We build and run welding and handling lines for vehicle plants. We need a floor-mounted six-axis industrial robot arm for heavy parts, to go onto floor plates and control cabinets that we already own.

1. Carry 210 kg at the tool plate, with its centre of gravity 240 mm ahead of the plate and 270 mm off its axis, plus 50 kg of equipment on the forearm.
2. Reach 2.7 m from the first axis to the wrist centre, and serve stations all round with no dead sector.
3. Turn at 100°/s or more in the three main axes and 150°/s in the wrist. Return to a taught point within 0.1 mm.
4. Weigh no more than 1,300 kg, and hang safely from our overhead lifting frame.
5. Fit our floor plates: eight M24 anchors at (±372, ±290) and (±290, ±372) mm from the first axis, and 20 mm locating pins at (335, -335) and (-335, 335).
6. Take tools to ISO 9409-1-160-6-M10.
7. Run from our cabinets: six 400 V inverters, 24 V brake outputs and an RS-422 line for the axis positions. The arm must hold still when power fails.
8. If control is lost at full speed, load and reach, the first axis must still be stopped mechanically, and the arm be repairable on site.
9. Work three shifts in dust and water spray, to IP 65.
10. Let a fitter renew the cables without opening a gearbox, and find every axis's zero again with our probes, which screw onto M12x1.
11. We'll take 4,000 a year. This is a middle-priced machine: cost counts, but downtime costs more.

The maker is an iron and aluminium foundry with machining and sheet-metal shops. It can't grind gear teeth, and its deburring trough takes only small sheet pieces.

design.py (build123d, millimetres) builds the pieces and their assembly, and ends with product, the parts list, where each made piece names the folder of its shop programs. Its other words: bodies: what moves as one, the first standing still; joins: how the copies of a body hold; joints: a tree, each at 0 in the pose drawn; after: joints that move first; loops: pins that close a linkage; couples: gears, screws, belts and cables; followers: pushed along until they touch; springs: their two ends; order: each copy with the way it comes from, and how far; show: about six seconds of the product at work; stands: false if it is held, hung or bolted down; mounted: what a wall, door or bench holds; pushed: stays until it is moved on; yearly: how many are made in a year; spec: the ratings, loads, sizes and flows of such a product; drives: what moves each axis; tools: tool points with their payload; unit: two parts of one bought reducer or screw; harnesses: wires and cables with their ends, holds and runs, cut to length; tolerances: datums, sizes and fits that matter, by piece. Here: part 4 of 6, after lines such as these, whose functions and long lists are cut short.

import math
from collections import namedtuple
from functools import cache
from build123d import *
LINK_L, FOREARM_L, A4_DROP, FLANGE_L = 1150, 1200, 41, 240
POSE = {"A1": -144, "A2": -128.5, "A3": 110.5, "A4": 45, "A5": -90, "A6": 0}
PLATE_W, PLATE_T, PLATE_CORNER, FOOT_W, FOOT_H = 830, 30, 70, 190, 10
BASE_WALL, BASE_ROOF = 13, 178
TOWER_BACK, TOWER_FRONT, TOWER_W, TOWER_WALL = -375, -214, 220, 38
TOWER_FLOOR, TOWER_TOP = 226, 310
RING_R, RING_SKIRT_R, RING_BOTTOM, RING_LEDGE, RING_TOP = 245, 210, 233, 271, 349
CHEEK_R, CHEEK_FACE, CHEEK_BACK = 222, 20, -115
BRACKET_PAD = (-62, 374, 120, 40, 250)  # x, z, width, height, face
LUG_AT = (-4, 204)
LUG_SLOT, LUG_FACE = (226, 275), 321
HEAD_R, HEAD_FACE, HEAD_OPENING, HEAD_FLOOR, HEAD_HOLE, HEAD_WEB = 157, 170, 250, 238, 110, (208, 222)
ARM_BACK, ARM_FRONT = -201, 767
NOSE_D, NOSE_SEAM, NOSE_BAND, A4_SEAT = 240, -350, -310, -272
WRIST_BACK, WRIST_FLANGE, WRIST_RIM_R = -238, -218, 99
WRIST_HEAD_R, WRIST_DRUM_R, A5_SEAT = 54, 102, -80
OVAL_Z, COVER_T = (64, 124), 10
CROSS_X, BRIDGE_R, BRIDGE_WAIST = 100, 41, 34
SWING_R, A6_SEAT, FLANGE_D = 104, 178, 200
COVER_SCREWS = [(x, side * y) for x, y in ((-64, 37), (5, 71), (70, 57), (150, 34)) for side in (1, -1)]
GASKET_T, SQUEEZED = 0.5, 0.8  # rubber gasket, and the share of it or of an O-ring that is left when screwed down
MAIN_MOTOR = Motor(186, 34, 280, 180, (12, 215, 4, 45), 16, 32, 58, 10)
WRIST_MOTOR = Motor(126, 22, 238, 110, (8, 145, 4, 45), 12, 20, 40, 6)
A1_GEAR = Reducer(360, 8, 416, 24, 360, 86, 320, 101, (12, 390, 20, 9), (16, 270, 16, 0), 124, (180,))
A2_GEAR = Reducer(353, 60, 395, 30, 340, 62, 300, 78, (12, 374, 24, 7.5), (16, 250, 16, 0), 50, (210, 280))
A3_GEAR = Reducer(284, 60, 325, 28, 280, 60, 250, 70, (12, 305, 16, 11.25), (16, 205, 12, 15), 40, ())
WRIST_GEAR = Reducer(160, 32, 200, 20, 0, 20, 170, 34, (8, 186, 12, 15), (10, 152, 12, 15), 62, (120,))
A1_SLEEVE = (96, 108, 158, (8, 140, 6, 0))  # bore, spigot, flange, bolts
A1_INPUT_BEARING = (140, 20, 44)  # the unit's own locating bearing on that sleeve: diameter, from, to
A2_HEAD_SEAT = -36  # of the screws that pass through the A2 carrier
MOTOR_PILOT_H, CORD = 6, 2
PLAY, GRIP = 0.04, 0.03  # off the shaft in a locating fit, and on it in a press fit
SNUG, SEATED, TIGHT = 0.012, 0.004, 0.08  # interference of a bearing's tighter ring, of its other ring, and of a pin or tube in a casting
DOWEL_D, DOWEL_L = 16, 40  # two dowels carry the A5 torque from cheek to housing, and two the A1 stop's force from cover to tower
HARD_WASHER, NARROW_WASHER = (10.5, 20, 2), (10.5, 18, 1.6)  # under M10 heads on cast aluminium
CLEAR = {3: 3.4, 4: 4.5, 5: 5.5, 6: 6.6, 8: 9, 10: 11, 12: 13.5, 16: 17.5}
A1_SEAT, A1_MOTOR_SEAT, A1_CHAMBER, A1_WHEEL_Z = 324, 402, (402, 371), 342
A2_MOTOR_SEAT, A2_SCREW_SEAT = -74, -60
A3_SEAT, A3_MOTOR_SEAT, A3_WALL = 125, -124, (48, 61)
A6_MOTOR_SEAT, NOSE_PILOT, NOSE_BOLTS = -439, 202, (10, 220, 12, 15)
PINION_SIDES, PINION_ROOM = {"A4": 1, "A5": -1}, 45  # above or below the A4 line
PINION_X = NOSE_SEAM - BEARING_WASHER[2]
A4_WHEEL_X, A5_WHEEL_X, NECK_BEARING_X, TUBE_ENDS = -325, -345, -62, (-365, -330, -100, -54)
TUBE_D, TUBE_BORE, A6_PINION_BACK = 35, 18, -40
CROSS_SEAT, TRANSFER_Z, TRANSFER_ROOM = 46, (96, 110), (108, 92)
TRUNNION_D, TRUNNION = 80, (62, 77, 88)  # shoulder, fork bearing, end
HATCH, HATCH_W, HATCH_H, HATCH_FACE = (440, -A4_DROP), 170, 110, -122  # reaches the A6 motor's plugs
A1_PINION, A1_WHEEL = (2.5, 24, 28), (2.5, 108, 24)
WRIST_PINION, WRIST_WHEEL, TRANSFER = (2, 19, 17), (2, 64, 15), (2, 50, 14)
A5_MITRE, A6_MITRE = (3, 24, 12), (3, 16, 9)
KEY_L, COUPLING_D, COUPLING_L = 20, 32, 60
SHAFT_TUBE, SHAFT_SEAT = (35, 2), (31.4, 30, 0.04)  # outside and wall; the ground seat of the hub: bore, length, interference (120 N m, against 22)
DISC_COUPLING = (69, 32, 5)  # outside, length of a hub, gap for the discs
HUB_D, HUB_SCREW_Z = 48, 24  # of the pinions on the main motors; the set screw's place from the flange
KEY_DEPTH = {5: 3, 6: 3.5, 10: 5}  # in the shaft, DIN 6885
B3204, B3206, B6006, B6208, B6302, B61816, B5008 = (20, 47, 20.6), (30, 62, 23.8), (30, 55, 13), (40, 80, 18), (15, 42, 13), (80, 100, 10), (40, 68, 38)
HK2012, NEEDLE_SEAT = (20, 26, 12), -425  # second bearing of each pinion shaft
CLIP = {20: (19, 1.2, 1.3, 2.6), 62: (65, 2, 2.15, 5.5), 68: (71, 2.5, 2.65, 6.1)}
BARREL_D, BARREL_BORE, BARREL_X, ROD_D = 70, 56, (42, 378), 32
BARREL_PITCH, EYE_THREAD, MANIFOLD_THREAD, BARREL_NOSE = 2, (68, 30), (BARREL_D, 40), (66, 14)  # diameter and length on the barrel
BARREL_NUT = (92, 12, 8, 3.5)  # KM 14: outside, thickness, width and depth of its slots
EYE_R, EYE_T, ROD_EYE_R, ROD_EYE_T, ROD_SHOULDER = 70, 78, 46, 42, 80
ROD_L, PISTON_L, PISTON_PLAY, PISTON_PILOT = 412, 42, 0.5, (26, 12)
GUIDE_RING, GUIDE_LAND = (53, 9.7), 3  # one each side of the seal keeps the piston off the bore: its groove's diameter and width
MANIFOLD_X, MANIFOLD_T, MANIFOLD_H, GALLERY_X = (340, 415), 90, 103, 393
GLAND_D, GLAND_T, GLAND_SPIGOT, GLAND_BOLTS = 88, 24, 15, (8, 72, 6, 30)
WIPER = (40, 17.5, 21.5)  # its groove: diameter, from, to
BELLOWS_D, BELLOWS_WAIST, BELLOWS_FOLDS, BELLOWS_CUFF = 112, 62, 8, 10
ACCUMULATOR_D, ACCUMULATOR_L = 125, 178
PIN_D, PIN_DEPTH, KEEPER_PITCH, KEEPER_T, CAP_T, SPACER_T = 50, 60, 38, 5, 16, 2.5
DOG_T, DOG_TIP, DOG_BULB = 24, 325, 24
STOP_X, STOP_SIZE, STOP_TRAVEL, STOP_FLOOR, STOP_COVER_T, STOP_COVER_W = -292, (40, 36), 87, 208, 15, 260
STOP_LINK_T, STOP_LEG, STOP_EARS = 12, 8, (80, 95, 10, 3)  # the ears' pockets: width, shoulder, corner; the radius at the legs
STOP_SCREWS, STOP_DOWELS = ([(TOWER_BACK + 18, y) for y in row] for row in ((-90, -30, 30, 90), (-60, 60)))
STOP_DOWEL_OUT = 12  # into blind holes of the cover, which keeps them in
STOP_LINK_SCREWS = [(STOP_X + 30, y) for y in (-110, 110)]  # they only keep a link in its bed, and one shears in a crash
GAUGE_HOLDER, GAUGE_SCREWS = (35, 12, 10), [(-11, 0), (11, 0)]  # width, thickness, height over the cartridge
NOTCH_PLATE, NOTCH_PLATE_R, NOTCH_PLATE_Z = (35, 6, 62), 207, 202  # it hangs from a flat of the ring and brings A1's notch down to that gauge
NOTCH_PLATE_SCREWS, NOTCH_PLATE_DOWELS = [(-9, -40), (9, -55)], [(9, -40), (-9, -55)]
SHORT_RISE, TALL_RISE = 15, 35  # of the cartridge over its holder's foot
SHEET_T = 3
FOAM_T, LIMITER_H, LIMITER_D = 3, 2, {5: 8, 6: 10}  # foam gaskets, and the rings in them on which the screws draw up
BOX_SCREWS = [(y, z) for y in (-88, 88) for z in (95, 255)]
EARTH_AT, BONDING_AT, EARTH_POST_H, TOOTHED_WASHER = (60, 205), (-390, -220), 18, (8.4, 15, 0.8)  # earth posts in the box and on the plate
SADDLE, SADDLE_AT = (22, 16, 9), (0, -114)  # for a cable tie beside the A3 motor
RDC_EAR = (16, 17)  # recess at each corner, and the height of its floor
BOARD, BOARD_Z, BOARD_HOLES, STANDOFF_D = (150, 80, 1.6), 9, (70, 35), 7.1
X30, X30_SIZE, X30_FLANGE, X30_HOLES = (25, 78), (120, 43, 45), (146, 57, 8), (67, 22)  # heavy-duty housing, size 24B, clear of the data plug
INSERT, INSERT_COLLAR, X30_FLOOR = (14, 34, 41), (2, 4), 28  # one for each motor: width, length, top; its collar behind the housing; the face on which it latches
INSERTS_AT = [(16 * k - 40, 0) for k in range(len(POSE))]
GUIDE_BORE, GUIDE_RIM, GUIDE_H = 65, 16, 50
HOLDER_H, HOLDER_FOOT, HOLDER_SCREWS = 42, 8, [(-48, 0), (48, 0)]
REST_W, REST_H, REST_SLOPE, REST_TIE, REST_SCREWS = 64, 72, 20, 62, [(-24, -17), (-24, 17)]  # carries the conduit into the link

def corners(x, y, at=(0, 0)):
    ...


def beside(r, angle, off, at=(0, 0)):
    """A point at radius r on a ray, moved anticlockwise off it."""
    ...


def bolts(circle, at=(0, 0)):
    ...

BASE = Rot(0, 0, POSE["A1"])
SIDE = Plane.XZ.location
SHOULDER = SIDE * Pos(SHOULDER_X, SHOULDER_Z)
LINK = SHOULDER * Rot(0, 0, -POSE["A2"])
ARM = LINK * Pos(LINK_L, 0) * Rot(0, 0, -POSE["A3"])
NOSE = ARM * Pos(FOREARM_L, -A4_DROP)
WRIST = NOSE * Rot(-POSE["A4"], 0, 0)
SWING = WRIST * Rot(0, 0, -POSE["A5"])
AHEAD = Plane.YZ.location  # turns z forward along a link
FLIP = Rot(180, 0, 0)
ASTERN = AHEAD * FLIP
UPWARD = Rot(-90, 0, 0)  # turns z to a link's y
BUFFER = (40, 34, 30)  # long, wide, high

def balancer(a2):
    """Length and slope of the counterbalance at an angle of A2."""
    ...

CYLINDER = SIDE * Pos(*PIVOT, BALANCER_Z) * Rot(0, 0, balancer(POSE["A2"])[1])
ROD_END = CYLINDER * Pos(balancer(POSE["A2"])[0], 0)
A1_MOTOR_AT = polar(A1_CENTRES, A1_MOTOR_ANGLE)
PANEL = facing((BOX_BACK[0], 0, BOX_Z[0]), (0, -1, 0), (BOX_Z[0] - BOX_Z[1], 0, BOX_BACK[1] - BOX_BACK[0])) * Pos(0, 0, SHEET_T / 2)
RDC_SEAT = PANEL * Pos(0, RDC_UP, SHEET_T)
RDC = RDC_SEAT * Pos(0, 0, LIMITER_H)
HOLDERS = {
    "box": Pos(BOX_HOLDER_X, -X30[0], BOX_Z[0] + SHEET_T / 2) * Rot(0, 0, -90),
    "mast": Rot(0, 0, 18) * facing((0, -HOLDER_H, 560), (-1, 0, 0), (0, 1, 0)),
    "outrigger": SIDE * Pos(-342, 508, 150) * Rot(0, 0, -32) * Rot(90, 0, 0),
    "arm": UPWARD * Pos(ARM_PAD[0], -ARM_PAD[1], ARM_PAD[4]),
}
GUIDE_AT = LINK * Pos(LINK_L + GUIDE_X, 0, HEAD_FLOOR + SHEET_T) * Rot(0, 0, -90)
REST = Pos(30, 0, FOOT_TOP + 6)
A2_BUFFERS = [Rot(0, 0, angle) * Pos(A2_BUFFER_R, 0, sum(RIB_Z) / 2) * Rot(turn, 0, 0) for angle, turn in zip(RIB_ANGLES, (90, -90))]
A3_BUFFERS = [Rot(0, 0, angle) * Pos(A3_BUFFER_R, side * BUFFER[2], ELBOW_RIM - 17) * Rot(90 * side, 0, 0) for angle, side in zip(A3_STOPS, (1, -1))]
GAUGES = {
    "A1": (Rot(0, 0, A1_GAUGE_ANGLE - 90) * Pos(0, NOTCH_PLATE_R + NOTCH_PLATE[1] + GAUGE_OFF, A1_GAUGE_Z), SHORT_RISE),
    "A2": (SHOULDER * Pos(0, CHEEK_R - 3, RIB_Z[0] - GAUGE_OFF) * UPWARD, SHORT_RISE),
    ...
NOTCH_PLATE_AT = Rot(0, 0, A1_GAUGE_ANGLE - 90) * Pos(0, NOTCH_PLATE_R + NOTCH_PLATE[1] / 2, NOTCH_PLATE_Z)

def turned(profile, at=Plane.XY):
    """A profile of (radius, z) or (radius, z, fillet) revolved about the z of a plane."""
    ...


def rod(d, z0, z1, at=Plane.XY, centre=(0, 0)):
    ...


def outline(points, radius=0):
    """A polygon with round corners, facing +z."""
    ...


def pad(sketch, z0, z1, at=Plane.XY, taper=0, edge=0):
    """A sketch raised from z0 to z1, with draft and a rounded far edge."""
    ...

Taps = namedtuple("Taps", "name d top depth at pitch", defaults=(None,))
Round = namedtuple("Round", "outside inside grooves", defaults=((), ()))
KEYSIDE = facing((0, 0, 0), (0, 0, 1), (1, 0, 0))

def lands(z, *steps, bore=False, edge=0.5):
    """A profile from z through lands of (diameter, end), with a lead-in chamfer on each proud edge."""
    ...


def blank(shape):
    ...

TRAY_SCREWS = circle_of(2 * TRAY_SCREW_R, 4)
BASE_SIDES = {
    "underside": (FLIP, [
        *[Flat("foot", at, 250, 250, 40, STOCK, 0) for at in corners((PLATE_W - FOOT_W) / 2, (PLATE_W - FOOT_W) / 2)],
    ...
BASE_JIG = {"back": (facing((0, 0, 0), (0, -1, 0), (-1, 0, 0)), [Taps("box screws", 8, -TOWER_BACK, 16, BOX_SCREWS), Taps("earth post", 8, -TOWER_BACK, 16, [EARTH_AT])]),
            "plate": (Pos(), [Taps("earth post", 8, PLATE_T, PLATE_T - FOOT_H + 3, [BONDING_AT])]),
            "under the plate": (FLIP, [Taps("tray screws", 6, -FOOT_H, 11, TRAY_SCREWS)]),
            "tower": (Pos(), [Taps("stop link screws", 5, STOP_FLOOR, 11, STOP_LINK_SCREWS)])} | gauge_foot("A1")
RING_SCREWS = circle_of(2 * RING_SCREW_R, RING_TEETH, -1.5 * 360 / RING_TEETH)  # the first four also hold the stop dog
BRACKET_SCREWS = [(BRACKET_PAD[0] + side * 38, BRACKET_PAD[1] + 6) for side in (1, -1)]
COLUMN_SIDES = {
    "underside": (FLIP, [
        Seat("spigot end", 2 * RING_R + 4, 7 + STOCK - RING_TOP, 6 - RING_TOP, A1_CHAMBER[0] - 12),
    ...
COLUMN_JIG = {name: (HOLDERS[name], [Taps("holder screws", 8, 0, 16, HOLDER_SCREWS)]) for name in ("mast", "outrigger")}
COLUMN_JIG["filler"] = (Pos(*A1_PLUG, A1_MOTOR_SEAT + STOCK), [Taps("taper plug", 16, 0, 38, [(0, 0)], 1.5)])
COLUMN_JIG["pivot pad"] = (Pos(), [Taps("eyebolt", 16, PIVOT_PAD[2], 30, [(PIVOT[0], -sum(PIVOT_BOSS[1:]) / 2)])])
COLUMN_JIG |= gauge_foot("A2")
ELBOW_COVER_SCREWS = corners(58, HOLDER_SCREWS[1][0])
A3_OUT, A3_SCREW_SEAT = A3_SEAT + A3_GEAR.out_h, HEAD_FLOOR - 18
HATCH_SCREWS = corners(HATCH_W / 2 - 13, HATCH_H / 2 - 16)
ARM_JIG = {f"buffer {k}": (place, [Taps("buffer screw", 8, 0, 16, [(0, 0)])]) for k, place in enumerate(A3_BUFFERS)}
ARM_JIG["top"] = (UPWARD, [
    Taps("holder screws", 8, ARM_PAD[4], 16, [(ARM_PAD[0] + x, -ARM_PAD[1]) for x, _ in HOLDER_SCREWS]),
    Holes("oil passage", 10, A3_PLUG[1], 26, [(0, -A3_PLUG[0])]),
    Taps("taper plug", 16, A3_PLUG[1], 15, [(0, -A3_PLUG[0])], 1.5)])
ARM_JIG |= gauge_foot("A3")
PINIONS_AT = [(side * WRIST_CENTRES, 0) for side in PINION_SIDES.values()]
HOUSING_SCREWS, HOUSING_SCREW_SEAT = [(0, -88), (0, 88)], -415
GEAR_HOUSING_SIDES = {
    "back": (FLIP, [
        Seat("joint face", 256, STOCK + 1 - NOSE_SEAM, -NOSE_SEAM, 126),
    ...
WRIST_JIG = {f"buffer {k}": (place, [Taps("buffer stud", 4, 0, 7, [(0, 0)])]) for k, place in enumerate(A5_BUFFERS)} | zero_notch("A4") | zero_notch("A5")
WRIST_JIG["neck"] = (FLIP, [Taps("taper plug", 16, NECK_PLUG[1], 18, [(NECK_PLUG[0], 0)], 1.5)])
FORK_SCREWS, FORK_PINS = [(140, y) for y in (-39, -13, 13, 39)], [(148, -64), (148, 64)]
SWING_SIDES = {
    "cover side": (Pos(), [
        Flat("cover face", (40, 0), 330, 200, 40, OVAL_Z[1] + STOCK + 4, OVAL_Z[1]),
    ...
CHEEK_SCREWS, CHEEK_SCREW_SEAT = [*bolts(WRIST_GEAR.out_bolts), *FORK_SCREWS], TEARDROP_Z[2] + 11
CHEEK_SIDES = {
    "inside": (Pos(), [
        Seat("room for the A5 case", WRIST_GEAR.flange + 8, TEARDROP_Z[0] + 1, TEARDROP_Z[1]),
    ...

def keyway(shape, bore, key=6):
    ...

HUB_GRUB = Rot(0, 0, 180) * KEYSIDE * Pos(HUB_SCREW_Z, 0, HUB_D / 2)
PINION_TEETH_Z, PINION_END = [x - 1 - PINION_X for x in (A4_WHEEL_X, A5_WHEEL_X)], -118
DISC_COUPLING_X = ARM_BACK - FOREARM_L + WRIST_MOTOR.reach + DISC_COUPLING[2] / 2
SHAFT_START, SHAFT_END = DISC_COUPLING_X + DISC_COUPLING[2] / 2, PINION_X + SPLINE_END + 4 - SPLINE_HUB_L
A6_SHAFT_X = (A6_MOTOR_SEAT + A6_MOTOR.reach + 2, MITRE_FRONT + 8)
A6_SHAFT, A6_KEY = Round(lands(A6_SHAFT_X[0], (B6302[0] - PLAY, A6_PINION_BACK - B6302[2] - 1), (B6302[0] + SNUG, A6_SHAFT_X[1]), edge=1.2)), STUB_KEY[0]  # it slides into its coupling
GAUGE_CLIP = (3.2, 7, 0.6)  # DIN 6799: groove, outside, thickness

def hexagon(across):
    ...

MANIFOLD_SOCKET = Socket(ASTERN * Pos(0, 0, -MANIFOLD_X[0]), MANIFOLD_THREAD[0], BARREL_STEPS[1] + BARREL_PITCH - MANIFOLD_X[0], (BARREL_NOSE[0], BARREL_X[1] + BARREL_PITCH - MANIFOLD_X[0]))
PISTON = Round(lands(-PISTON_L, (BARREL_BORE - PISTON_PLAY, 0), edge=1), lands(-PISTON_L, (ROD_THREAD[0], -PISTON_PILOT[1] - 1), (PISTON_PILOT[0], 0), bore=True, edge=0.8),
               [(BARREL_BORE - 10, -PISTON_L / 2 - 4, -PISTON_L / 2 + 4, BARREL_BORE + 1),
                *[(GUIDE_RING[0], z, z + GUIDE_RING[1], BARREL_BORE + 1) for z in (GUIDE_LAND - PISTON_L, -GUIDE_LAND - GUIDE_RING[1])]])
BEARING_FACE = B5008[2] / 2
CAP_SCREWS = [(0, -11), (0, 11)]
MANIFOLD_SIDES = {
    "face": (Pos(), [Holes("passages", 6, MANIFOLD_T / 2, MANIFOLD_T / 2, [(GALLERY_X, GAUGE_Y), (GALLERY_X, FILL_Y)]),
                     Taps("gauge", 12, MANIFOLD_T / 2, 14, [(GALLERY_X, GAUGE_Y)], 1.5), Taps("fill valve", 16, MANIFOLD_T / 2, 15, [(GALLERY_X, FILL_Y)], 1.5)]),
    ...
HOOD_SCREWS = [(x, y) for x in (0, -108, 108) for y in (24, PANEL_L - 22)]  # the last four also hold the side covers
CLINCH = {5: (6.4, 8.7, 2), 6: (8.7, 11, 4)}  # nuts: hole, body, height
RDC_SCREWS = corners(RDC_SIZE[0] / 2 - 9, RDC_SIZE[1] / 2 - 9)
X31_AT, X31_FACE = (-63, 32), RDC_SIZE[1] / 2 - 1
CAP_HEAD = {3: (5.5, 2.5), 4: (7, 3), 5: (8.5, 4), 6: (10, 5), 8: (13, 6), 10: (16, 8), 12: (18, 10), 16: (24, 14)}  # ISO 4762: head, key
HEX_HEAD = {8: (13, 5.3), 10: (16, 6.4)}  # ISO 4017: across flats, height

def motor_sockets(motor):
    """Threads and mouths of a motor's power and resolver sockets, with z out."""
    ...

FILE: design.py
def rotor_profile(motor, gap):
    """Resolver, brake disc, magnet stack and the two journals."""
    r, w, length = motor.shaft / 2 + 2.5, motor.square, motor.length
    profile = [(0, 24 - length - gap)]
    for radius, z0, z1 in ((0.16 * w, 24 - length, 40 - length), (0.33 * w, 62 - length, 72 - length), (0.26 * w, 95 - length, -38)):
        profile += [(r + gap, z0 - gap), (radius + 10 * gap, z0 - gap), (radius + 10 * gap, z1 + gap), (r + gap, z1 + gap)]
    return [profile[0], *profile[2:], (r + gap, MOTOR_PILOT_H)]


def make_motor_stator(motor):
    half, length, d = motor.square / 2, motor.length, motor.bolts[0]
    with BuildPart() as stator:
        with BuildSketch():
            RectangleRounded(motor.square, motor.square, d + 2)
            with Locations(*bolts(motor.bolts)):
                Circle(CLEAR[d] / 2, mode=Mode.SUBTRACT)
        extrude(amount=-motor.flange)
        seams = (motor.flange, 32, 0.52 * length, 0.76 * length, length - 14)
        for k, (z0, z1) in enumerate(zip(seams, seams[1:])):
            with BuildSketch(Plane.XY.offset(-z0)) as shell:
                Rectangle(motor.square - 2 * (k % 2), motor.square - 2 * (k % 2))
                chamfer(shell.vertices(), motor.corner)
                with Locations(*bolts(motor.bolts)):
                    Circle(d + 2, mode=Mode.SUBTRACT)
            extrude(amount=z0 - z1)
        add(turned([(0, -length), (0.64 * half, -length, 4), (0.64 * half, 14 - length), (0, 14 - length)]))
        add(blank(Round(lands(-1, (motor.pilot - PLAY, MOTOR_PILOT_H)), (), [(motor.pilot - 1.6 * CORD, 3 - 0.7 * CORD, 3 + 0.7 * CORD, motor.pilot + 1)])))
        add([turned([(0, -28), (d / 2 + 3.5, -28), (d / 2 + 3.5, -15), (d / 2, -15), (d / 2, 0), (d / 2 - 1.5, 0), (d / 2 - 1.5, -2), (0, -2)], place) for d, place in motor_sockets(motor)])
        with BuildSketch(Plane.XY.offset(14 - length)):  # heads of the end cover's screws
            with PolarLocations(0.82 * half, 4, 45):
                Circle(d / 2)
                RegularPolygon(d / 4, 6, major_radius=False, mode=Mode.SUBTRACT)
        extrude(amount=-0.6 * d)
        add(turned([*rotor_profile(motor, PLAY), (0, MOTOR_PILOT_H)]), mode=Mode.SUBTRACT)
    return stator.part


def make_motor_rotor(motor):
    r = (motor.shaft + SNUG) / 2
    with BuildPart() as rotor:
        add(turned([*rotor_profile(motor, 0), (r, MOTOR_PILOT_H), (r, motor.reach - 1), (r - 1, motor.reach), (0, motor.reach)]))
        with BuildSketch(Plane(KEYSIDE * Pos(motor.reach - 15, 0, motor.shaft / 2 - KEY_DEPTH[motor.key]))):
            SlotOverall(24, motor.key)
        extrude(amount=min(motor.key, 8))
    return rotor.part


def race(gear, gap):
    """Where a reducer's carrier runs in its case: two main bearings with the pin ring between them."""
    r = min(gear.out / 2, gear.pilot / 2 - 14) - PLAY / 2
    low, high = (8 - gear.back, 8) if gear is WRIST_GEAR else (-gear.back, gear.nose_h)
    a, b = low + 0.35 * (high - low), low + 0.65 * (high - low)
    return [(r + gap, low - gap * (gear is WRIST_GEAR)), (r + gap, a + gap), (r - 8 + gap, a + gap), (r - 8 + gap, b - gap), (r + gap, b - gap), (r + gap, high - gap * (gear is WRIST_GEAR))]


def seal_z(gear):
    """The middle of the O-ring on a reducer's pilot."""
    return gear.thick + 8 if gear is A1_GEAR else -8


def make_reducer_case(gear):
    d, r = gear.case_bolts[0], (gear.pilot - PLAY) / 2
    outside = [(r - 1, -gear.back), (r, 1 - gear.back), (r, 0), (gear.flange / 2, 0), (gear.flange / 2, gear.thick)]
    inside = race(gear, PLAY)
    if gear is WRIST_GEAR:
        inside = [(gear.bore / 2 + PLAY, -gear.back), (gear.bore / 2 + PLAY, inside[0][1]), *inside, (gear.out / 2 + 1, inside[-1][1]), (gear.out / 2 + 1, gear.thick)]
    else:
        outside += [((gear.nose - PLAY) / 2, gear.thick), ((gear.nose - PLAY) / 2, gear.nose_h - 1), (gear.nose / 2 - 1, gear.nose_h)]
    with BuildPart() as case:
        add(blank(Round(outside, inside, [(gear.pilot - 1.6 * CORD, seal_z(gear) - 0.7 * CORD, seal_z(gear) + 0.7 * CORD, gear.pilot + 1)])))
        add([rod(d if gear is A2_GEAR else CLEAR[d], 0, gear.thick, centre=at) for at in bolts(gear.case_bolts)], mode=Mode.SUBTRACT)
    return case.part


def make_reducer_carrier(gear):
    d, r, runs = gear.out_bolts[0], (gear.out - PLAY) / 2, race(gear, 0)
    inside = [(gear.bore / 2 + PLAY, runs[0][1]), (gear.bore / 2 + PLAY, gear.out_h)]
    if gear is WRIST_GEAR:
        runs.append((r, runs[-1][1]))
        inside[:1] = [(gear.bore / 2 + 5, runs[0][1]), (gear.bore / 2 + 5, PLAY), (gear.bore / 2 + PLAY, PLAY)]
        inside[-1:] = [(gear.bore / 2 + PLAY, gear.out_h - 11), *lands(gear.out_h - 11, (gear.bore, gear.out_h), bore=True)[1:]]  # seat for a shaft seal
    elif gear is A1_GEAR:
        (big, z0, z1), small = A1_INPUT_BEARING, gear.bore / 2 + PLAY
        inside[:1] = [(A1_SLEEVE[2] / 2 + 1, runs[0][1]), (A1_SLEEVE[2] / 2 + 1, PLAY), (small, PLAY), (small, z0 - PLAY), (big / 2 + 1, z0 - PLAY), (big / 2 + 1, z1 + PLAY), (small, z1 + PLAY)]
    else:
        inside[1:] = [(gear.bore / 2 + PLAY, gear.out_h - 10), (0, gear.out_h - 10), (0, gear.out_h)]
    grooves = [(bore - 0.4 * CORD, gear.out_h - SQUEEZED * CORD, gear.out_h + 1, bore + 2.4 * CORD) for bore in gear.face_rings]
    with BuildPart() as carrier:
        add(blank(Round([*runs, (r, gear.out_h - 1), (r - 1, gear.out_h)], inside, grooves)))
        for at in bolts(gear.out_bolts):
            if gear is A2_GEAR:
                add([rod(CLEAR[d], -gear.back, gear.out_h, centre=at), rod(26, -gear.back, A2_HEAD_SEAT, centre=at)], mode=Mode.SUBTRACT)
            else:
                add(rod(d, gear.out_h - 2 * d, gear.out_h, centre=at), mode=Mode.SUBTRACT)
    return carrier.part


def make_a1_input():
    bore, spigot, flange, circle = A1_SLEEVE
    face, (big, z0, z1) = A1_SEAT - A1_WHEEL_Z, A1_INPUT_BEARING
    with BuildPart() as sleeve:
        add(blank(Round(lands(face - 8, (spigot - PLAY, face), (flange, 0), (A1_GEAR.bore, z0), (big, z1), (A1_GEAR.bore, A1_GEAR.nose_h)), lands(face - 8, (bore, A1_GEAR.nose_h), bore=True))))
        add([rod(circle[0], face, -2, centre=at) for at in bolts(circle)], mode=Mode.SUBTRACT)
    return sleeve.part


def make_input_gear(gear, motor_seat):
    """The reducer's own input pinion, bored for the motor's shaft."""
    start, end = motor_seat + MOTOR_PILOT_H, motor_seat + MAIN_MOTOR.reach + 1
    with BuildPart() as pinion:
        add(blank(Round(lands(start, (36, start + 1), (HUB_D, end + 6), (40, gear.out_h - 14)))))
        socket = Round(lands(start - 1, (MAIN_MOTOR.shaft, end)))
        add([blank(socket), keyway(socket, MAIN_MOTOR.shaft, MAIN_MOTOR.key), rod(8, -11, 1, Pos(0, 0, motor_seat) * HUB_GRUB)], mode=Mode.SUBTRACT)
    return pinion.part


def make_wrist_input(bore):
    back, d = WRIST_GEAR.back, WRIST_GEAR.bore
    shape = Round(lands(-back, (d, 8 - back), (d + 8, 0), (d, 22)), lands(-back, (bore, 22), bore=True))
    with BuildPart() as sleeve:
        add(blank(shape))
        add(keyway(shape, bore), mode=Mode.SUBTRACT)
    return sleeve.part


def raceway(size, gap):
    bore, outside, width = size
    r, deep = bore / 2 + 0.17 * (outside - bore), 0.16 * (outside - bore)
    return [(r + gap, 0), (r + gap, width / 4 - gap), (r + deep + gap, width / 4 - gap), (r + deep + gap, 0.75 * width + gap), (r + gap, 0.75 * width + gap), (r + gap, width)]


def make_inner_ring(size):
    return blank(Round(raceway(size, 0), lands(0, (size[0], size[2]), bore=True)))


def make_outer_ring(size):
    return blank(Round(lands(0, (size[1], size[2])), raceway(size, PLAY)))


def make_needle_bearing():
    """Cup, cage and needles are drawn as one"""
    return blank(Round(lands(0, (HK2012[1], HK2012[2]), edge=0.8), lands(0, (HK2012[0] + GRIP, HK2012[2]), bore=True, edge=1)))


def make_shaft_seal(size):
    r, h, w = size[0] / 2, (size[1] - size[0]) / 2, size[2]
    return turned([(r + a * h, b * w) for a, b in ((0.93, 0), (1, 0.1), (1, 0.9), (0.93, 1), (0.72, 1), (0.72, 0.28), (0.34, 0.28), (0.34, 0.95), (0.22, 0.95), (-0.04, 0.76), (-0.04, 0.68), (0.18, 0.28), (0.2, 0))])


def make_cup_seal(bore, thick=5):
    """A U-cup whose lips press on rod and bore."""
    r, press = bore / 2, 0.08 * thick
    return turned([(r, 0), (r + thick, 0), (r + thick + press, 3), (r + thick + press, 8), (r + thick - 1.4, 8), (r + thick / 2, 4), (r + 1.4, 8), (r - press, 8), (r - press, 3)])

def make_wiper():
    r, (groove, z0, z1) = ROD_D / 2, WIPER
    return turned([(r + 0.6, z0), (groove / 2, z0), (groove / 2, z1), (r + 1.9, z1), (r + 0.6, z1 + 3), (r - 0.3, z1 + 3), (r + 0.6, z1 - 1)])


def make_o_ring(seat):
    with BuildPart() as ring:
        Torus(seat / 2 - 0.3 * CORD, CORD / 2)
    return ring.part


def make_face_ring(bore):
    with BuildPart() as ring:
        Torus((bore + CORD) / 2, CORD / 2)
    return ring.part


def make_circlip(size):
    groove, thick, _, wide = CLIP[size]
    side = 1 if groove < size else -1
    with BuildPart() as clip:
        with BuildSketch():
            with Locations((-0.2 * side * wide, 0)):
                rim = Circle(groove / 2 + 0.8 * side * wide, mode=Mode.PRIVATE)
            outer, inner = (rim, Circle(groove / 2, mode=Mode.PRIVATE))[::side]
            add(outer)
            add(inner, mode=Mode.SUBTRACT)
            eyes = [beside(groove / 2 + 0.6 * side * wide, 0, off) for off in (1.4 * wide, -1.4 * wide)]
            Rectangle(size, 2.8 * wide, align=(Align.MIN, Align.CENTER), mode=Mode.SUBTRACT)
            with Locations(*eyes):  # for the pliers
                Circle(0.4 * wide + 0.5 * (side > 0))
                Circle(0.9, mode=Mode.SUBTRACT)
        extrude(amount=thick, dir=(0, 0, 1))
    return clip.part


def make_gauge_clip():
    groove, outside, thick = GAUGE_CLIP
    with BuildPart() as clip:
        with BuildSketch():
            Circle(outside / 2)
            Circle(groove / 2, mode=Mode.SUBTRACT)
            Rectangle(outside, 0.85 * groove, align=(Align.MIN, Align.CENTER), mode=Mode.SUBTRACT)
        extrude(amount=thick)
    return clip.part


def make_gauge_cap():
    return turned([(6, -6), (7.5, -6), (7.5, 2, 1), (0, 2), (0, 0), (6, 0)])


def make_washer(bore, outside, thick):
    with BuildPart() as washer:
        with BuildSketch():
            Circle(outside / 2)
            Circle(bore / 2, mode=Mode.SUBTRACT)
        extrude(amount=thick)
    return washer.part


def make_key(width, length=KEY_L):
    with BuildPart() as key:
        with BuildSketch():
            SlotOverall(length, width)
        extrude(amount=width)
    return key.part


GRUBS = [Rot(0, 0, 180) * KEYSIDE * Pos(z, 0, COUPLING_D / 2) for z in (-15, 15)]


def make_a6_coupling():
    """Keyed sleeve, set fast on the motor. The shaft slides into its other end, which gets no set screw."""
    bores = lands(-COUPLING_L / 2, (WRIST_MOTOR.shaft, 0), (B6302[0], COUPLING_L / 2), bore=True, edge=1.5)
    with BuildPart() as coupling:
        add(blank(Round(lands(-COUPLING_L / 2, (COUPLING_D, COUPLING_L / 2), edge=1), bores)))
        for start, d, key, grub in zip((-COUPLING_L / 2, 0), (WRIST_MOTOR.shaft, B6302[0]), (WRIST_MOTOR.key, A6_KEY), GRUBS):
            add([keyway(Round(lands(start, (d, start + COUPLING_L / 2))), d, key), rod(6, -10, 0, grub)], mode=Mode.SUBTRACT)
    return coupling.part


CLAMP_SCREWS = [Pos(-25.5, 10, side * 24.5) * UPWARD for side in (1, -1)]


def make_disc_coupling():
    """Two slit clamping hubs and the pack of steel discs between them, drawn as one"""
    d, hub, gap = DISC_COUPLING
    end = hub + gap / 2
    with BuildPart() as coupling:
        add(blank(Round(lands(-end, (d, -gap / 2), (d - 8, gap / 2), (d, end)), lands(-end, (WRIST_MOTOR.shaft, gap / 2 - 2), (SHAFT_TUBE[0], end), bore=True))))
        add(keyway(Round(lands(-end, (WRIST_MOTOR.shaft, gap / 2))), WRIST_MOTOR.shaft), mode=Mode.SUBTRACT)
        for side, head in zip((1, -1), CLAMP_SCREWS):
            add(pad(outline(corners(d / 4, 1, (-d / 4, 0))), side * gap, side * end), mode=Mode.SUBTRACT)
            add([rod(CAP_HEAD[8][0] + 1, 0, d / 2, head), rod(CLEAR[8], -10, 0, head), rod(8, -d, 0, head)], mode=Mode.SUBTRACT)
    return coupling.part


def make_set_screw(d):
    with BuildPart() as grub:
        add(turned([(0, -d), (d / 2 - 0.6, -d), (d / 2, 0.6 - d), (d / 2, 0), (0, 0)]))
        with BuildSketch():
            RegularPolygon(d / 4, 6, major_radius=False)
        extrude(amount=-0.39 * d, mode=Mode.SUBTRACT)
    return grub.part


def make_spacer():
    return blank(Round(lands(0, (50, SPACER_T), edge=0.2), lands(0, (B5008[0], SPACER_T), bore=True, edge=0.2)))


def make_limiter(d):
    return blank(Round(lands(0, (LIMITER_D[d], LIMITER_H), edge=0.2), lands(0, (d + 0.3, LIMITER_H), bore=True, edge=0.1)))


def make_end_washer():
    return blank(Round(lands(0, (40, 3)), lands(0, (8.4, 3), bore=True, edge=0.2)))


def make_dowel(d, length):
    return blank(Round(lands(0, (d, length), edge=d / 10)))


def make_oil_plug():
    with BuildPart() as plug:
        add(blank(Round(lands(-12, (16, 0), (21, 3)))))
        with BuildSketch(Plane.XY.offset(3)):
            RegularPolygon(4, 6, major_radius=False)
        extrude(amount=-7.5, mode=Mode.SUBTRACT)
    return plug.part


def make_taper_plug():
    """For cast faces, as it seals in its thread, which is drawn straight"""
    with BuildPart() as plug:
        add(blank(Round(lands(-10, (16, 0)))))
        with BuildSketch():
            RegularPolygon(4, 6, major_radius=False)
        extrude(amount=-5, mode=Mode.SUBTRACT)
    return plug.part


def make_fill_valve():
    with BuildPart() as valve:
        add(blank(Round(lands(-12, (16, 12), (18, 26), edge=1))))
        with BuildSketch():
            RegularPolygon(11, 6, major_radius=False)
        extrude(amount=9)
    return valve.part


def make_bursting_disc():
    with BuildPart() as plug:
        add(blank(Round(lands(-12, (16, 1), edge=1))))
        extrude(hexagon(22), amount=10)
        add([rod(6, -12, 1), rod(8, 2, 10)], mode=Mode.SUBTRACT)
    return plug.part


def make_barrel_nut():
    outside, thick, wide, deep = BARREL_NUT
    with BuildPart() as nut:
        add(blank(Round(lands(0, (outside, thick), edge=1.5), lands(0, (MANIFOLD_THREAD[0], thick), bore=True))))
        with BuildSketch():
            with PolarLocations(outside / 2, 4, 45):
                Rectangle(2 * deep, wide)
        extrude(amount=thick, mode=Mode.SUBTRACT)
    return nut.part


def make_guide_ring():
    with BuildPart() as ring:
        with BuildSketch():
            Circle((BARREL_BORE - PLAY) / 2)
            Circle(GUIDE_RING[0] / 2, mode=Mode.SUBTRACT)
            Rectangle(BARREL_BORE, 2, align=(Align.MIN, Align.CENTER), mode=Mode.SUBTRACT)
        extrude(amount=GUIDE_RING[1] - 0.2)
    return ring.part


def make_breather():
    with BuildPart() as breather:
        add(turned([(0, -6), (4, -6), (4, 4), (5, 4), (4, 12, 2), (0, 12)]))
        extrude(hexagon(12), amount=4)
    return breather.part


def make_accumulator():
    r, length = ACCUMULATOR_D / 2, ACCUMULATOR_L
    with BuildPart() as shell:
        add(turned([(0, -12), (9, -12), (9, 0), (17, 0), (17, 20), (r, 44, 58), (r, length - 32, 58), (17, length - 8), (17, length, 2), (0, length)]))
        add(turned([(0, length / 2 + 3), (r + 1, length / 2 + 3, 0.9), (r + 1, length / 2 + 9, 0.9), (0, length / 2 + 9)]))  # weld seam
        with BuildSketch():
            RegularPolygon(18, 6, major_radius=False)
        extrude(amount=13)
        add(turned([(0, -12), (4, -12), (4, 26), (17, 26), (r - 6, 48, 52), (r - 6, length - 36, 52), (17, length - 14), (0, length - 14)]), mode=Mode.SUBTRACT)
    return shell.part


def make_pressure_gauge():
    with BuildPart() as gauge:
        add(turned([(0, -11), (6, -11), (6, 8), (31.5, 8, 3), (31.5, 34, 1.5), (28, 34), (28, 32), (0, 32)]))
        with BuildSketch():
            RegularPolygon(8.5, 6, major_radius=False)
        extrude(amount=8)
    return gauge.part


BELLOWS_END = balancer(POSE["A2"])[0] - ROD_SHOULDER - MANIFOLD_X[1] - 2


def make_bellows():
    """One cuff grips the gland and the other the rod behind its eye, so that the folds cover the rod over its whole stroke."""
    start, end, r = GLAND_T + 12, BELLOWS_END - BELLOWS_CUFF, (ROD_D - PLAY) / 2
    half = (end - start - 2) / (2 * BELLOWS_FOLDS - 1)
    folds = [((BELLOWS_WAIST if k % 2 else BELLOWS_D) / 2, start + half * k) for k in range(2 * BELLOWS_FOLDS)]
    outside = [(GLAND_D / 2 + 3, 2), (GLAND_D / 2 + 3, start - 4), *folds, (r + 3, end + 1), (r + 3, BELLOWS_END)]
    inside = [(GLAND_D / 2, 2), (GLAND_D / 2, start - 3), *[(radius - 5, z) for radius, z in folds], (r, end), (r, BELLOWS_END)]
    return blank(Round(outside, inside))


def make_buffer():
    with BuildPart() as buffer:
        add(pad(outline(corners(BUFFER[0] / 2, BUFFER[1] / 2), 5), 0, BUFFER[2], edge=3))
        with Locations((0, 0, BUFFER[2])):
            CounterBoreHole(CLEAR[8] / 2, 7.5, BUFFER[2] - 8)
    return buffer.part


def make_wrist_buffer():
    return turned([(0, -5), (2, -5), (2, 0), (8, 0), (7, 5, 2), (0, 5)])


def make_holder(bore):
    with BuildPart() as holder:
        with BuildSketch(Plane.XZ):
            with Locations((0, HOLDER_H)):
                Circle(bore / 2 + 10)
            Rectangle(56, HOLDER_H, align=(Align.CENTER, Align.MIN))
            with Locations((0, HOLDER_H)):
                Circle(bore / 2, mode=Mode.SUBTRACT)
        extrude(amount=15, both=True)
        with BuildSketch():
            SlotCenterToCenter(2 * HOLDER_SCREWS[1][0] - 4, 30)
            with Locations(*HOLDER_SCREWS):
                Circle(CLEAR[8] / 2, mode=Mode.SUBTRACT)
        extrude(amount=HOLDER_FOOT)
    return holder.part


def make_conduit_guide():
    """Its ring stands behind the screws of its foot."""
    with BuildPart() as guide:
        with Locations(Pos(0, -GUIDE_RIM, GUIDE_H) * UPWARD):
            Torus((GUIDE_BORE + GUIDE_RIM) / 2, GUIDE_RIM / 2)
        with BuildSketch():
            SlotCenterToCenter(2 * HOLDER_SCREWS[1][0] - 4, 30)
            with Locations(*HOLDER_SCREWS):
                Circle(CLEAR[8] / 2, mode=Mode.SUBTRACT)
        extrude(amount=HOLDER_FOOT)
        with Locations((0, 3 - GUIDE_RIM, 0)):
            Box(40, 12, 14, align=(Align.CENTER, Align.CENTER, Align.MIN))
    return guide.part


def make_nut():
    with BuildPart() as nut:
        with BuildSketch():
            RegularPolygon(HEX_HEAD[8][0] / 2, 6, major_radius=False)
            Circle(4, mode=Mode.SUBTRACT)
        extrude(amount=6.8)
    return nut.part


def make_clinch_nut(d):
    shank, across, high = CLINCH[d]
    return turned([(d / 2, -0.9), (shank / 2, -0.9), (shank / 2, 0), (across / 2, 0), (across / 2, high), (d / 2, high)])


def make_standoff():
    return turned([(0, -SHEET_T), (STANDOFF_D / 2, -SHEET_T), (STANDOFF_D / 2, BOARD_Z), (2, BOARD_Z), (2, BOARD_Z - 8), (0, BOARD_Z - 8)])


def make_earth_post():
    with BuildPart() as post:
        extrude(hexagon(13), amount=EARTH_POST_H)
        add(rod(8, -14, 0))
        add(rod(8, EARTH_POST_H - 14, EARTH_POST_H), mode=Mode.SUBTRACT)
    return post.part


def make_tie_saddle():
    long, wide, high = SADDLE
    with BuildPart() as saddle:
        add(pad(outline(corners(long / 2, wide / 2), 2), 0, high))
        with Locations((0, 0, high)):
            CounterBoreHole(CLEAR[5] / 2, 4.6, high - 2)
        with Locations((7.2, 0, high - 4)):
            Box(4, wide, 2.5, mode=Mode.SUBTRACT)
    return saddle.part


def make_grommet(bore, hole):
    """Its insert has a hole for each cable, drawn as one"""
    return blank(Round(lands(-4, (hole + 6, 0), (hole, SHEET_T), (hole + 6, SHEET_T + 5)), lands(-4, (bore, SHEET_T + 5), bore=True, edge=1)))


def make_motor_socket():
    wide, deep, high = X30_SIZE
    with BuildPart() as socket:
        with BuildSketch():
            RectangleRounded(*X30_FLANGE[:2], 4)
            with Locations(*corners(*X30_HOLES)):
                Circle(2, mode=Mode.SUBTRACT)
        extrude(amount=-X30_FLANGE[2])
        add(pad(outline(corners(wide / 2, deep / 2), 4), 0, high))
        add(pad(outline(corners(wide / 2 - 2.5, deep / 2 - 2.5), 3), X30_FLOOR, high), mode=Mode.SUBTRACT)
        with BuildSketch():
            with Locations(*INSERTS_AT):
                Rectangle(INSERT[0] + 0.1, INSERT[1] + 0.1)
        extrude(amount=high, both=True, mode=Mode.SUBTRACT)
    return socket.part


def make_motor_insert():
    """It is crimped to one motor's cores on the bench, passes through axis 1 with them, and latches in the socket from behind."""
    (wide, long, top), (lip, thick), back = INSERT, INSERT_COLLAR, -X30_FLANGE[2]
    y = long / 2
    half = [(y + lip, back - thick), (y + lip, back), (y, back), (y, X30_FLOOR + 0.1), (y + 0.6, X30_FLOOR + 0.1), (y, X30_FLOOR + 3), (y, top), (y - 1.2, top), (y - 1.2, 10), (y - 2.2, 10), (y - 2.2, top)]
    with BuildPart() as insert:
        with BuildSketch(Plane.YZ):
            add(outline([*half, *[(-u, z) for u, z in half[::-1]]]))
        extrude(amount=wide / 2, both=True)
    return insert.part


def make_resolver_socket():
    """Soldered to the board's underside; its pins are not drawn"""
    return turned([(0, -BOARD_Z), (10, -BOARD_Z), (10, 0), (8, 0), (8, 10), (6, 10), (6, 1), (4, 1), (4, 9.5), (0, 9.5)])


def make_resolver_nut():
    with BuildPart() as nut:
        extrude(hexagon(19), amount=2.8)
        Hole(8)
    return nut.part


def make_data_socket():
    with BuildPart() as socket:
        add(turned([(0, -9), (8, -9), (8, 0), (7.5, 0), (7.5, 16), (6, 16), (6, 7), (0, 7)]))
        with BuildSketch():
            RegularPolygon(9.5, 6, major_radius=False)
        extrude(amount=5)
    return socket.part


# Where the drives sit: z points out of a motor's flange, and toward a reducer's output. Gears are turned into mesh.
A1_PHASE, A5_PHASE, A6_PHASE = (180 / gear[1] for gear in (A1_PINION, A5_MITRE, A6_MITRE))
CROSS_PHASE = 180 / TRANSFER[1] - A6_PHASE - POSE["A5"]
NOSE_AXIS, NECK_AXIS, ELBOW = NOSE * AHEAD, WRIST * AHEAD, LINK * Pos(LINK_L, 0)
GEARS = {"A1": Pos(0, 0, A1_SEAT) * FLIP, "A2": SHOULDER * Pos(0, 0, CHEEK_FACE), "A3": ARM * Pos(0, 0, A3_SEAT),
         "A4": NOSE_AXIS * Pos(0, 0, A4_SEAT), "A5": WRIST * Pos(0, 0, A5_SEAT) * FLIP, "A6": SWING * AHEAD * Pos(0, 0, A6_SEAT)}
OUTPUTS = {axis: GEARS[axis] * Rot(0, 0, way * POSE[axis]) for axis, way in zip(GEARS, (-1, -1, 1, -1, 1, -1))}
PINION_TURN = {"A4": 0, "A5": 180}
LINES = {axis: NOSE_AXIS * Pos(*at) * Rot(0, 0, PINION_TURN[axis]) for axis, at in zip(PINION_SIDES, PINIONS_AT)} | {"A6": NECK_AXIS}
PINIONS = [LINES[axis] * Pos(0, 0, PINION_X) for axis in PINION_SIDES]
MOTORS = {"A1": Pos(*A1_MOTOR_AT, A1_MOTOR_SEAT) * Rot(0, 0, 90) * FLIP, "A2": SHOULDER * Pos(0, 0, A2_MOTOR_SEAT) * Rot(0, 0, 180), "A3": ARM * Pos(0, 0, A3_MOTOR_SEAT),
          **{axis: NOSE_AXIS * Pos(*at, ARM_BACK - FOREARM_L) * Rot(0, 0, -90) for axis, at in zip(PINION_SIDES, PINIONS_AT)}, "A6": NOSE_AXIS * Pos(0, 0, A6_MOTOR_SEAT)}
A1_ROTOR = MOTORS["A1"] * Rot(0, 0, A1_PHASE)
CROSS = [WRIST * Rot(0, 0, A6_PHASE), SWING * Pos(CROSS_X, 0) * Rot(0, 0, CROSS_PHASE)]
A5_BEVEL_AT, A6_BEVEL_AT = WRIST * Rot(0, 0, A5_PHASE), SWING * Pos(CROSS_X, 0) * ASTERN * Rot(0, 0, CROSS_PHASE + A6_PHASE)
GLAND_AT, ROD_AT = CYLINDER * AHEAD * Pos(0, 0, MANIFOLD_X[1]), ROD_END * AHEAD * Pos(0, 0, -ROD_SHOULDER)
COVER_AT, HATCH_AT = SWING * Pos(0, 0, OVAL_Z[1] + SQUEEZED * GASKET_T), ARM * Pos(*HATCH, HATCH_FACE - LIMITER_H) * FLIP
KEEPER_AT, BOARD_AT = LINK * Pos(*LUG_AT, LUG_FACE), RDC_SEAT * Pos(0, 0, BOARD_Z)
X30_AT, X31_PLACE = PANEL * Pos(*X30), RDC * UPWARD * FLIP * Pos(*X31_AT, X31_FACE)
HOLDERS_AT = [link * HOLDERS[name] for link, name in zip((BASE, Pos(), Pos(), ARM), HOLDERS)]
BUFFERS_AT = [*[LINK * place for place in A2_BUFFERS], *[ARM * place for place in A3_BUFFERS]]
GAUGE_FEET = {axis: link * GAUGES[axis][0] for axis, link in zip(GAUGES, (BASE, Pos(), ARM, NOSE, SWING, SWING))}
CARTRIDGES = [GAUGE_FEET[axis] * Pos(0, GAUGE_HOLDER[1] / 2, rise) * UPWARD for axis, (_, rise) in GAUGES.items()]
SHORT_GAUGES, TALL_GAUGES = ([axis for axis in GAUGES if GAUGES[axis][1] == rise] for rise in (SHORT_RISE, TALL_RISE))


def along(place, z):
    return place * Pos(0, 0, z)


def spots(place, points, z=0):
    return [place * Pos(x, y, z) for x, y in points]


def on_features(name, *pieces):
    """The mouths of all tapped holes of that name on pieces given as (place, sides)."""
    return [place * side * Pos(*at, f.top) for place, sides in pieces for side, features in sides.values() for f in features if isinstance(f, Taps) and f.name == name for at in f.at]


def in_keyseats(*shafts):
    return [place * KEYSIDE * Pos(*seat.at, seat.floor) for place, sides in shafts for _, seats in sides.values() for seat in seats]


MITRES = [NECK_AXIS, *[place * FLIP for place in CROSS], A6_BEVEL_AT]
COUPLING_AT = along(NECK_AXIS, A6_SHAFT_X[0] - 1)
STOP_LINKS = [along(BASE, z) for z in (STOP_FLOOR, TOWER_TOP - STOP_LINK_T)]
MANIFOLD_PLUGS = on_features("plug", (CYLINDER, MANIFOLD_SIDES))
EARTH_POINTS = [BASE * BASE_JIG["back"][0] * Pos(*EARTH_AT, SHEET_T - TOWER_BACK), BASE * Pos(*BONDING_AT, PLATE_T)]
HOUSINGS = [(Pos(), COLUMN_SIDES | COLUMN_JIG), (ARM, ARM_JIG), (NOSE_AXIS, GEAR_HOUSING_SIDES), (SWING, CHEEK_SIDES), (SWING, SWING_SIDES), (BASE, BASE_SIDES), (WRIST, WRIST_JIG)]
OUTPUT_FACES = {axis: along(OUTPUTS[axis], gear.out_h - (SQUEEZED - 0.5) * CORD) for axis, gear in zip(GEARS, (A1_GEAR, A2_GEAR, A3_GEAR, *[WRIST_GEAR] * 3))}
# Screws are of grade 12.9 at the reducers and 10.9 elsewhere. In and on cast aluminium they are tightened to 22 kN (M8), 30 kN (M10) and 55 kN (M12).
# They, the set screws and the threads of rod and barrel go in with threadlocker, which is not drawn
SCREWS = {
    "A1 case screw": ("ISO4762", 12, 45, spots(Pos(), bolts(A1_GEAR.case_bolts), A1_SEAT)),
    "A1 carrier screw": ("ISO4762", 16, 70, spots(BASE * FLIP, bolts(A1_GEAR.out_bolts), -BASE_ROOF - 2)),
    "Centre gear screw": ("ISO4762", 8, 30, spots(Pos(), bolts(A1_SLEEVE[3]), A1_WHEEL_Z + A1_WHEEL[2] - 9)),
    "Ring screw": ("ISO4762", 16, 100, [place * FLIP for place in spots(Pos(), RING_SCREWS[4:], RING_LEDGE)]),
    "Dog screw": ("ISO4762", 16, 120, [place * FLIP for place in spots(Pos(), RING_SCREWS[:4], RING_LEDGE - DOG_T)]),
    "Stop cover screw": ("ISO4762", 12, 35, spots(BASE, STOP_SCREWS, TOWER_TOP + STOP_COVER_T)),
    "Stop link screw": ("ISO4762", 5, 20, spots(STOP_LINKS[0], STOP_LINK_SCREWS, STOP_LINK_T) + spots(STOP_LINKS[1] * FLIP, STOP_LINK_SCREWS)),
    "Notch plate screw": ("ISO4762", 5, 16, spots(NOTCH_PLATE_AT * UPWARD, NOTCH_PLATE_SCREWS, NOTCH_PLATE[1] / 2)),
    "A2 case screw": ("ISO4762", 12, 100, spots(SHOULDER * FLIP, bolts(A2_GEAR.case_bolts), -A2_SCREW_SEAT)),
    "A2 carrier screw": ("ISO4762", 16, 140, spots(OUTPUTS["A2"] * FLIP, bolts(A2_GEAR.out_bolts), -A2_HEAD_SEAT)),
    "A3 case screw": ("ISO4762", 12, 55, spots(GEARS["A3"], bolts(A3_GEAR.case_bolts), A3_GEAR.thick)),
    "A3 carrier screw": ("ISO4762", 16, 50, spots(ELBOW, bolts(A3_GEAR.out_bolts), A3_SCREW_SEAT)),
    "Main motor screw": ("ISO4762", 12, 30, [place for axis in ("A1", "A2") for place in spots(MOTORS[axis] * FLIP, bolts(MAIN_MOTOR.bolts), MAIN_MOTOR.flange)]),
    "A3 motor screw": ("ISO4762", 12, 35, spots(MOTORS["A3"] * FLIP, bolts(MAIN_MOTOR.bolts), MAIN_MOTOR.flange)),
    "Wrist motor screw": ("ISO4762", 8, 30, [place for axis in ("A4", "A5", "A6") for place in spots(MOTORS[axis] * FLIP, bolts(WRIST_MOTOR.bolts), WRIST_MOTOR.flange)]),
    "Coupling screw": ("ISO4762", 8, 30, [along(LINES[axis], DISC_COUPLING_X) * head for axis in PINION_SIDES for head in CLAMP_SCREWS]),
    "Wrist screw": ("ISO4762", 10, 180, spots(NOSE_AXIS, bolts(NOSE_BOLTS), A4_SEAT + NARROW_WASHER[2])),
    "Housing screw": ("ISO4762", 8, 80, spots(NOSE_AXIS * FLIP, HOUSING_SCREWS, -HOUSING_SCREW_SEAT)),
    "Wrist case screw": ("ISO4762", 8, 40, [place for axis in ("A4", "A5", "A6") for place in spots(GEARS[axis], bolts(WRIST_GEAR.case_bolts), WRIST_GEAR.thick)]),
    "A4 carrier screw": ("ISO4762", 10, 35, spots(NECK_AXIS, bolts(WRIST_GEAR.out_bolts), WRIST_FLANGE)),
    "A5 carrier screw": ("ISO4762", 10, 35, spots(SWING * FLIP, bolts(WRIST_GEAR.out_bolts), -CHEEK_SCREW_SEAT)),
    "A6 carrier screw": ("ISO4762", 10, 35, spots(OUTPUTS["A6"], bolts(WRIST_GEAR.out_bolts), FLANGE_L - 11 - A6_SEAT)),
    "Fork screw": ("ISO4762", 10, 40, spots(SWING * FLIP, FORK_SCREWS, -CHEEK_SCREW_SEAT)),
    "Cover screw": ("ISO4762", 6, 20, spots(COVER_AT, COVER_SCREWS, COVER_T - 3)),
    "End screw": ("ISO4017", 8, 16, [along(place, TRANSFER_Z[1] + 3) for place in CROSS]),
    "Gland screw": ("ISO4762", 8, 40, spots(GLAND_AT, bolts(GLAND_BOLTS), GLAND_T)),
    "Cap screw": ("ISO4017", 8, 30, spots(CYLINDER, CAP_SCREWS, BEARING_FACE + CAP_T)),
    "Keeper screw": ("ISO4017", 10, 20, spots(KEEPER_AT, [(0, 0), (KEEPER_PITCH, 0)], KEEPER_T)),
    "Buffer screw": ("ISO4762", 8, 20, [along(place, 8) for place in BUFFERS_AT]),
    "Holder screw": ("ISO4762", 8, 20, [at for place in (*HOLDERS_AT, GUIDE_AT) for at in spots(place, HOLDER_SCREWS, HOLDER_FOOT)]),
    "Elbow cover screw": ("ISO4762", 8, 16, spots(ELBOW, ELBOW_COVER_SCREWS, HEAD_FLOOR + SHEET_T)),
    "Rest screw": ("ISO4762", 8, 16, spots(LINK * REST, REST_SCREWS, SHEET_T)),
    "Hatch screw": ("ISO4762", 6, 16, spots(HATCH_AT, HATCH_SCREWS, SHEET_T)),
    "Bracket screw": ("ISO4017", 10, 20, spots(SIDE, BRACKET_SCREWS, BRACKET_PAD[4] + SHEET_T)),
    "Frame screw": ("ISO4762", 8, 16, spots(BASE * BASE_JIG["back"][0], BOX_SCREWS, SHEET_T - TOWER_BACK)),
    "Earth screw": ("ISO4017", 8, 12, [along(place, TOOTHED_WASHER[2] + EARTH_POST_H) for place in EARTH_POINTS]),
    "Tray screw": ("ISO4762", 6, 12, spots(BASE * FLIP, TRAY_SCREWS, SHEET_T - FOOT_H)),
    "Saddle screw": ("ISO4762", 5, 12, spots(ARM * FLIP, [SADDLE_AT], 2 - A3_MOTOR_SEAT)),
    "Hood screw": ("ISO4762", 6, 12, spots(BASE * PANEL, HOOD_SCREWS[:2], SHEET_T)),
    "Box cover screw": ("ISO4762", 6, 16, spots(BASE * PANEL, HOOD_SCREWS[2:], 2 * SHEET_T)),
    "Socket screw": ("ISO4762", 4, 10, spots(BASE * X30_AT, corners(*X30_HOLES), SHEET_T)),
    "Board box screw": ("ISO4762", 5, 25, spots(BASE * RDC, RDC_SCREWS, RDC_EAR[1])),
    "Board screw": ("ISO4762", 4, 8, spots(BASE * BOARD_AT, corners(*BOARD_HOLES), BOARD[2])),
    **{f"{kind} gauge screw": ("ISO4762", 5, rise + 20, [at for axis in axes for at in spots(GAUGE_FEET[axis], GAUGE_SCREWS, rise + GAUGE_HOLDER[2])])
       for kind, rise, axes in (("Short", SHORT_RISE, SHORT_GAUGES), ("Tall", TALL_RISE, TALL_GAUGES))},
}
# Bearings: name as sold, size, grams, places. Those with both rings tight have C3 clearance.
BEARINGS = {
    "Pinion bearing": ("double-row angular contact ball bearing 3204, 20 x 47 x 20.6", B3204, 160, [along(place, -B3204[2]) for place in PINIONS]),
    "Tube bearing": ("deep groove ball bearing 6006 C3, 30 x 55 x 13", B6006, 116, [along(NECK_AXIS, TUBE_ENDS[0])]),
    "Neck bearing": ("deep groove ball bearing 6208 C3, 40 x 80 x 18", B6208, 370, [along(NECK_AXIS, NECK_BEARING_X - B6208[2])]),
    "Shaft bearing": ("deep groove ball bearing 6302 C3, 15 x 42 x 13", B6302, 82, [along(NECK_AXIS, A6_PINION_BACK - B6302[2])]),
    "Cross bearing": ("double-row angular contact ball bearing 3206, 30 x 62 x 23.8", B3206, 290, [along(place, CROSS_SEAT) for place in CROSS]),
    "Fork bearing": ("deep groove ball bearing 61816, 80 x 100 x 10", B61816, 150, [along(WRIST, TRUNNION[1])]),
    "Eye bearing": ("sealed full-complement roller bearing NNF 5008, 40 x 68 x 38", B5008, 540, [along(place, -BEARING_FACE) for place in (CYLINDER, ROD_END)]),
}

PLACES = {
    "Base": [BASE], "Ring": [Pos()], "Column": [Pos()], "Link arm": [LINK], "Forearm": [ARM], "Bearing housing": [NOSE_AXIS], "Gear housing": [NOSE_AXIS],
    "Wrist body": [WRIST], "Swing housing": [SWING], "Drive cheek": [SWING], "Wrist cover": [COVER_AT], "Cover gasket": [along(SWING, OVAL_Z[1])],
    "Tool flange": [along(OUTPUTS["A6"], -A6_SEAT)], "Seal sleeve": [WRIST],
    "Stop dog": [Pos(0, 0, RING_LEDGE)], "Trailing stop": [BASE * Pos(STOP_X, 0, STOP_FLOOR + STOP_LINK_T)], "Stop cover": [along(BASE, TOWER_TOP)],
    "Stop link": STOP_LINKS, "Stop dowel": spots(BASE, STOP_DOWELS, TOWER_TOP + STOP_DOWEL_OUT - DOWEL_L),
    "Stop sleeve": [BASE * Pos(STOP_X, 0, (STOP_FLOOR + TOWER_TOP) / 2)], "Cable tray": [along(BASE, FOOT_H - SHEET_T)],
    "Cable tube": [Pos()], "Centre gear": [Pos(0, 0, A1_WHEEL_Z)], "A1 pinion": [A1_ROTOR],
    "A6 shaft": [LINES["A6"]], "Pinion shaft": PINIONS[:1], "Short pinion shaft": PINIONS[1:], "Needle bearing": spots(NOSE_AXIS, PINIONS_AT, NEEDLE_SEAT),
    **{name: [along(LINES[axis], z) for axis in PINION_SIDES] for name, z in (("Drive shaft", 0), ("Disc coupling", DISC_COUPLING_X), ("Spline hub", SHAFT_END))},
    "A4 wheel": [NOSE_AXIS], "A5 wheel": [NECK_AXIS], "A5 tube": [NECK_AXIS], "A5 pinion": [NECK_AXIS], "A5 bevel": [A5_BEVEL_AT],
    "Mitre gear": MITRES, "Cross shaft": MITRES[1:3], "Stub shaft": MITRES[3:], "Transfer gear": CROSS, "Wrist pinion": [along(*at) for at in zip(PINIONS, PINION_TEETH_Z)],
    "Cylinder eye": [CYLINDER], "Barrel": [CYLINDER * AHEAD], "Manifold": [CYLINDER], "Gland": [GLAND_AT], "Piston rod": [ROD_AT], "Piston": [along(ROD_AT, -ROD_L)],
    "Barrel nut": [CYLINDER * MANIFOLD_SOCKET.place], "Guide ring": [along(ROD_AT, z + 0.1 - ROD_L) for _, z, _, _ in PISTON.grooves[1:]],
    "Rod eye": [ROD_END], "Pivot pin": [CYLINDER], "Pivot cap": [CYLINDER], "Rod pin": [ROD_END], "Keeper": [KEEPER_AT],
    "Short gauge holder": [GAUGE_FEET[axis] for axis in SHORT_GAUGES], "Tall gauge holder": [GAUGE_FEET[axis] for axis in TALL_GAUGES], "Gauge cartridge": CARTRIDGES, "Gauge pin": CARTRIDGES,
    "Notch plate": [NOTCH_PLATE_AT],
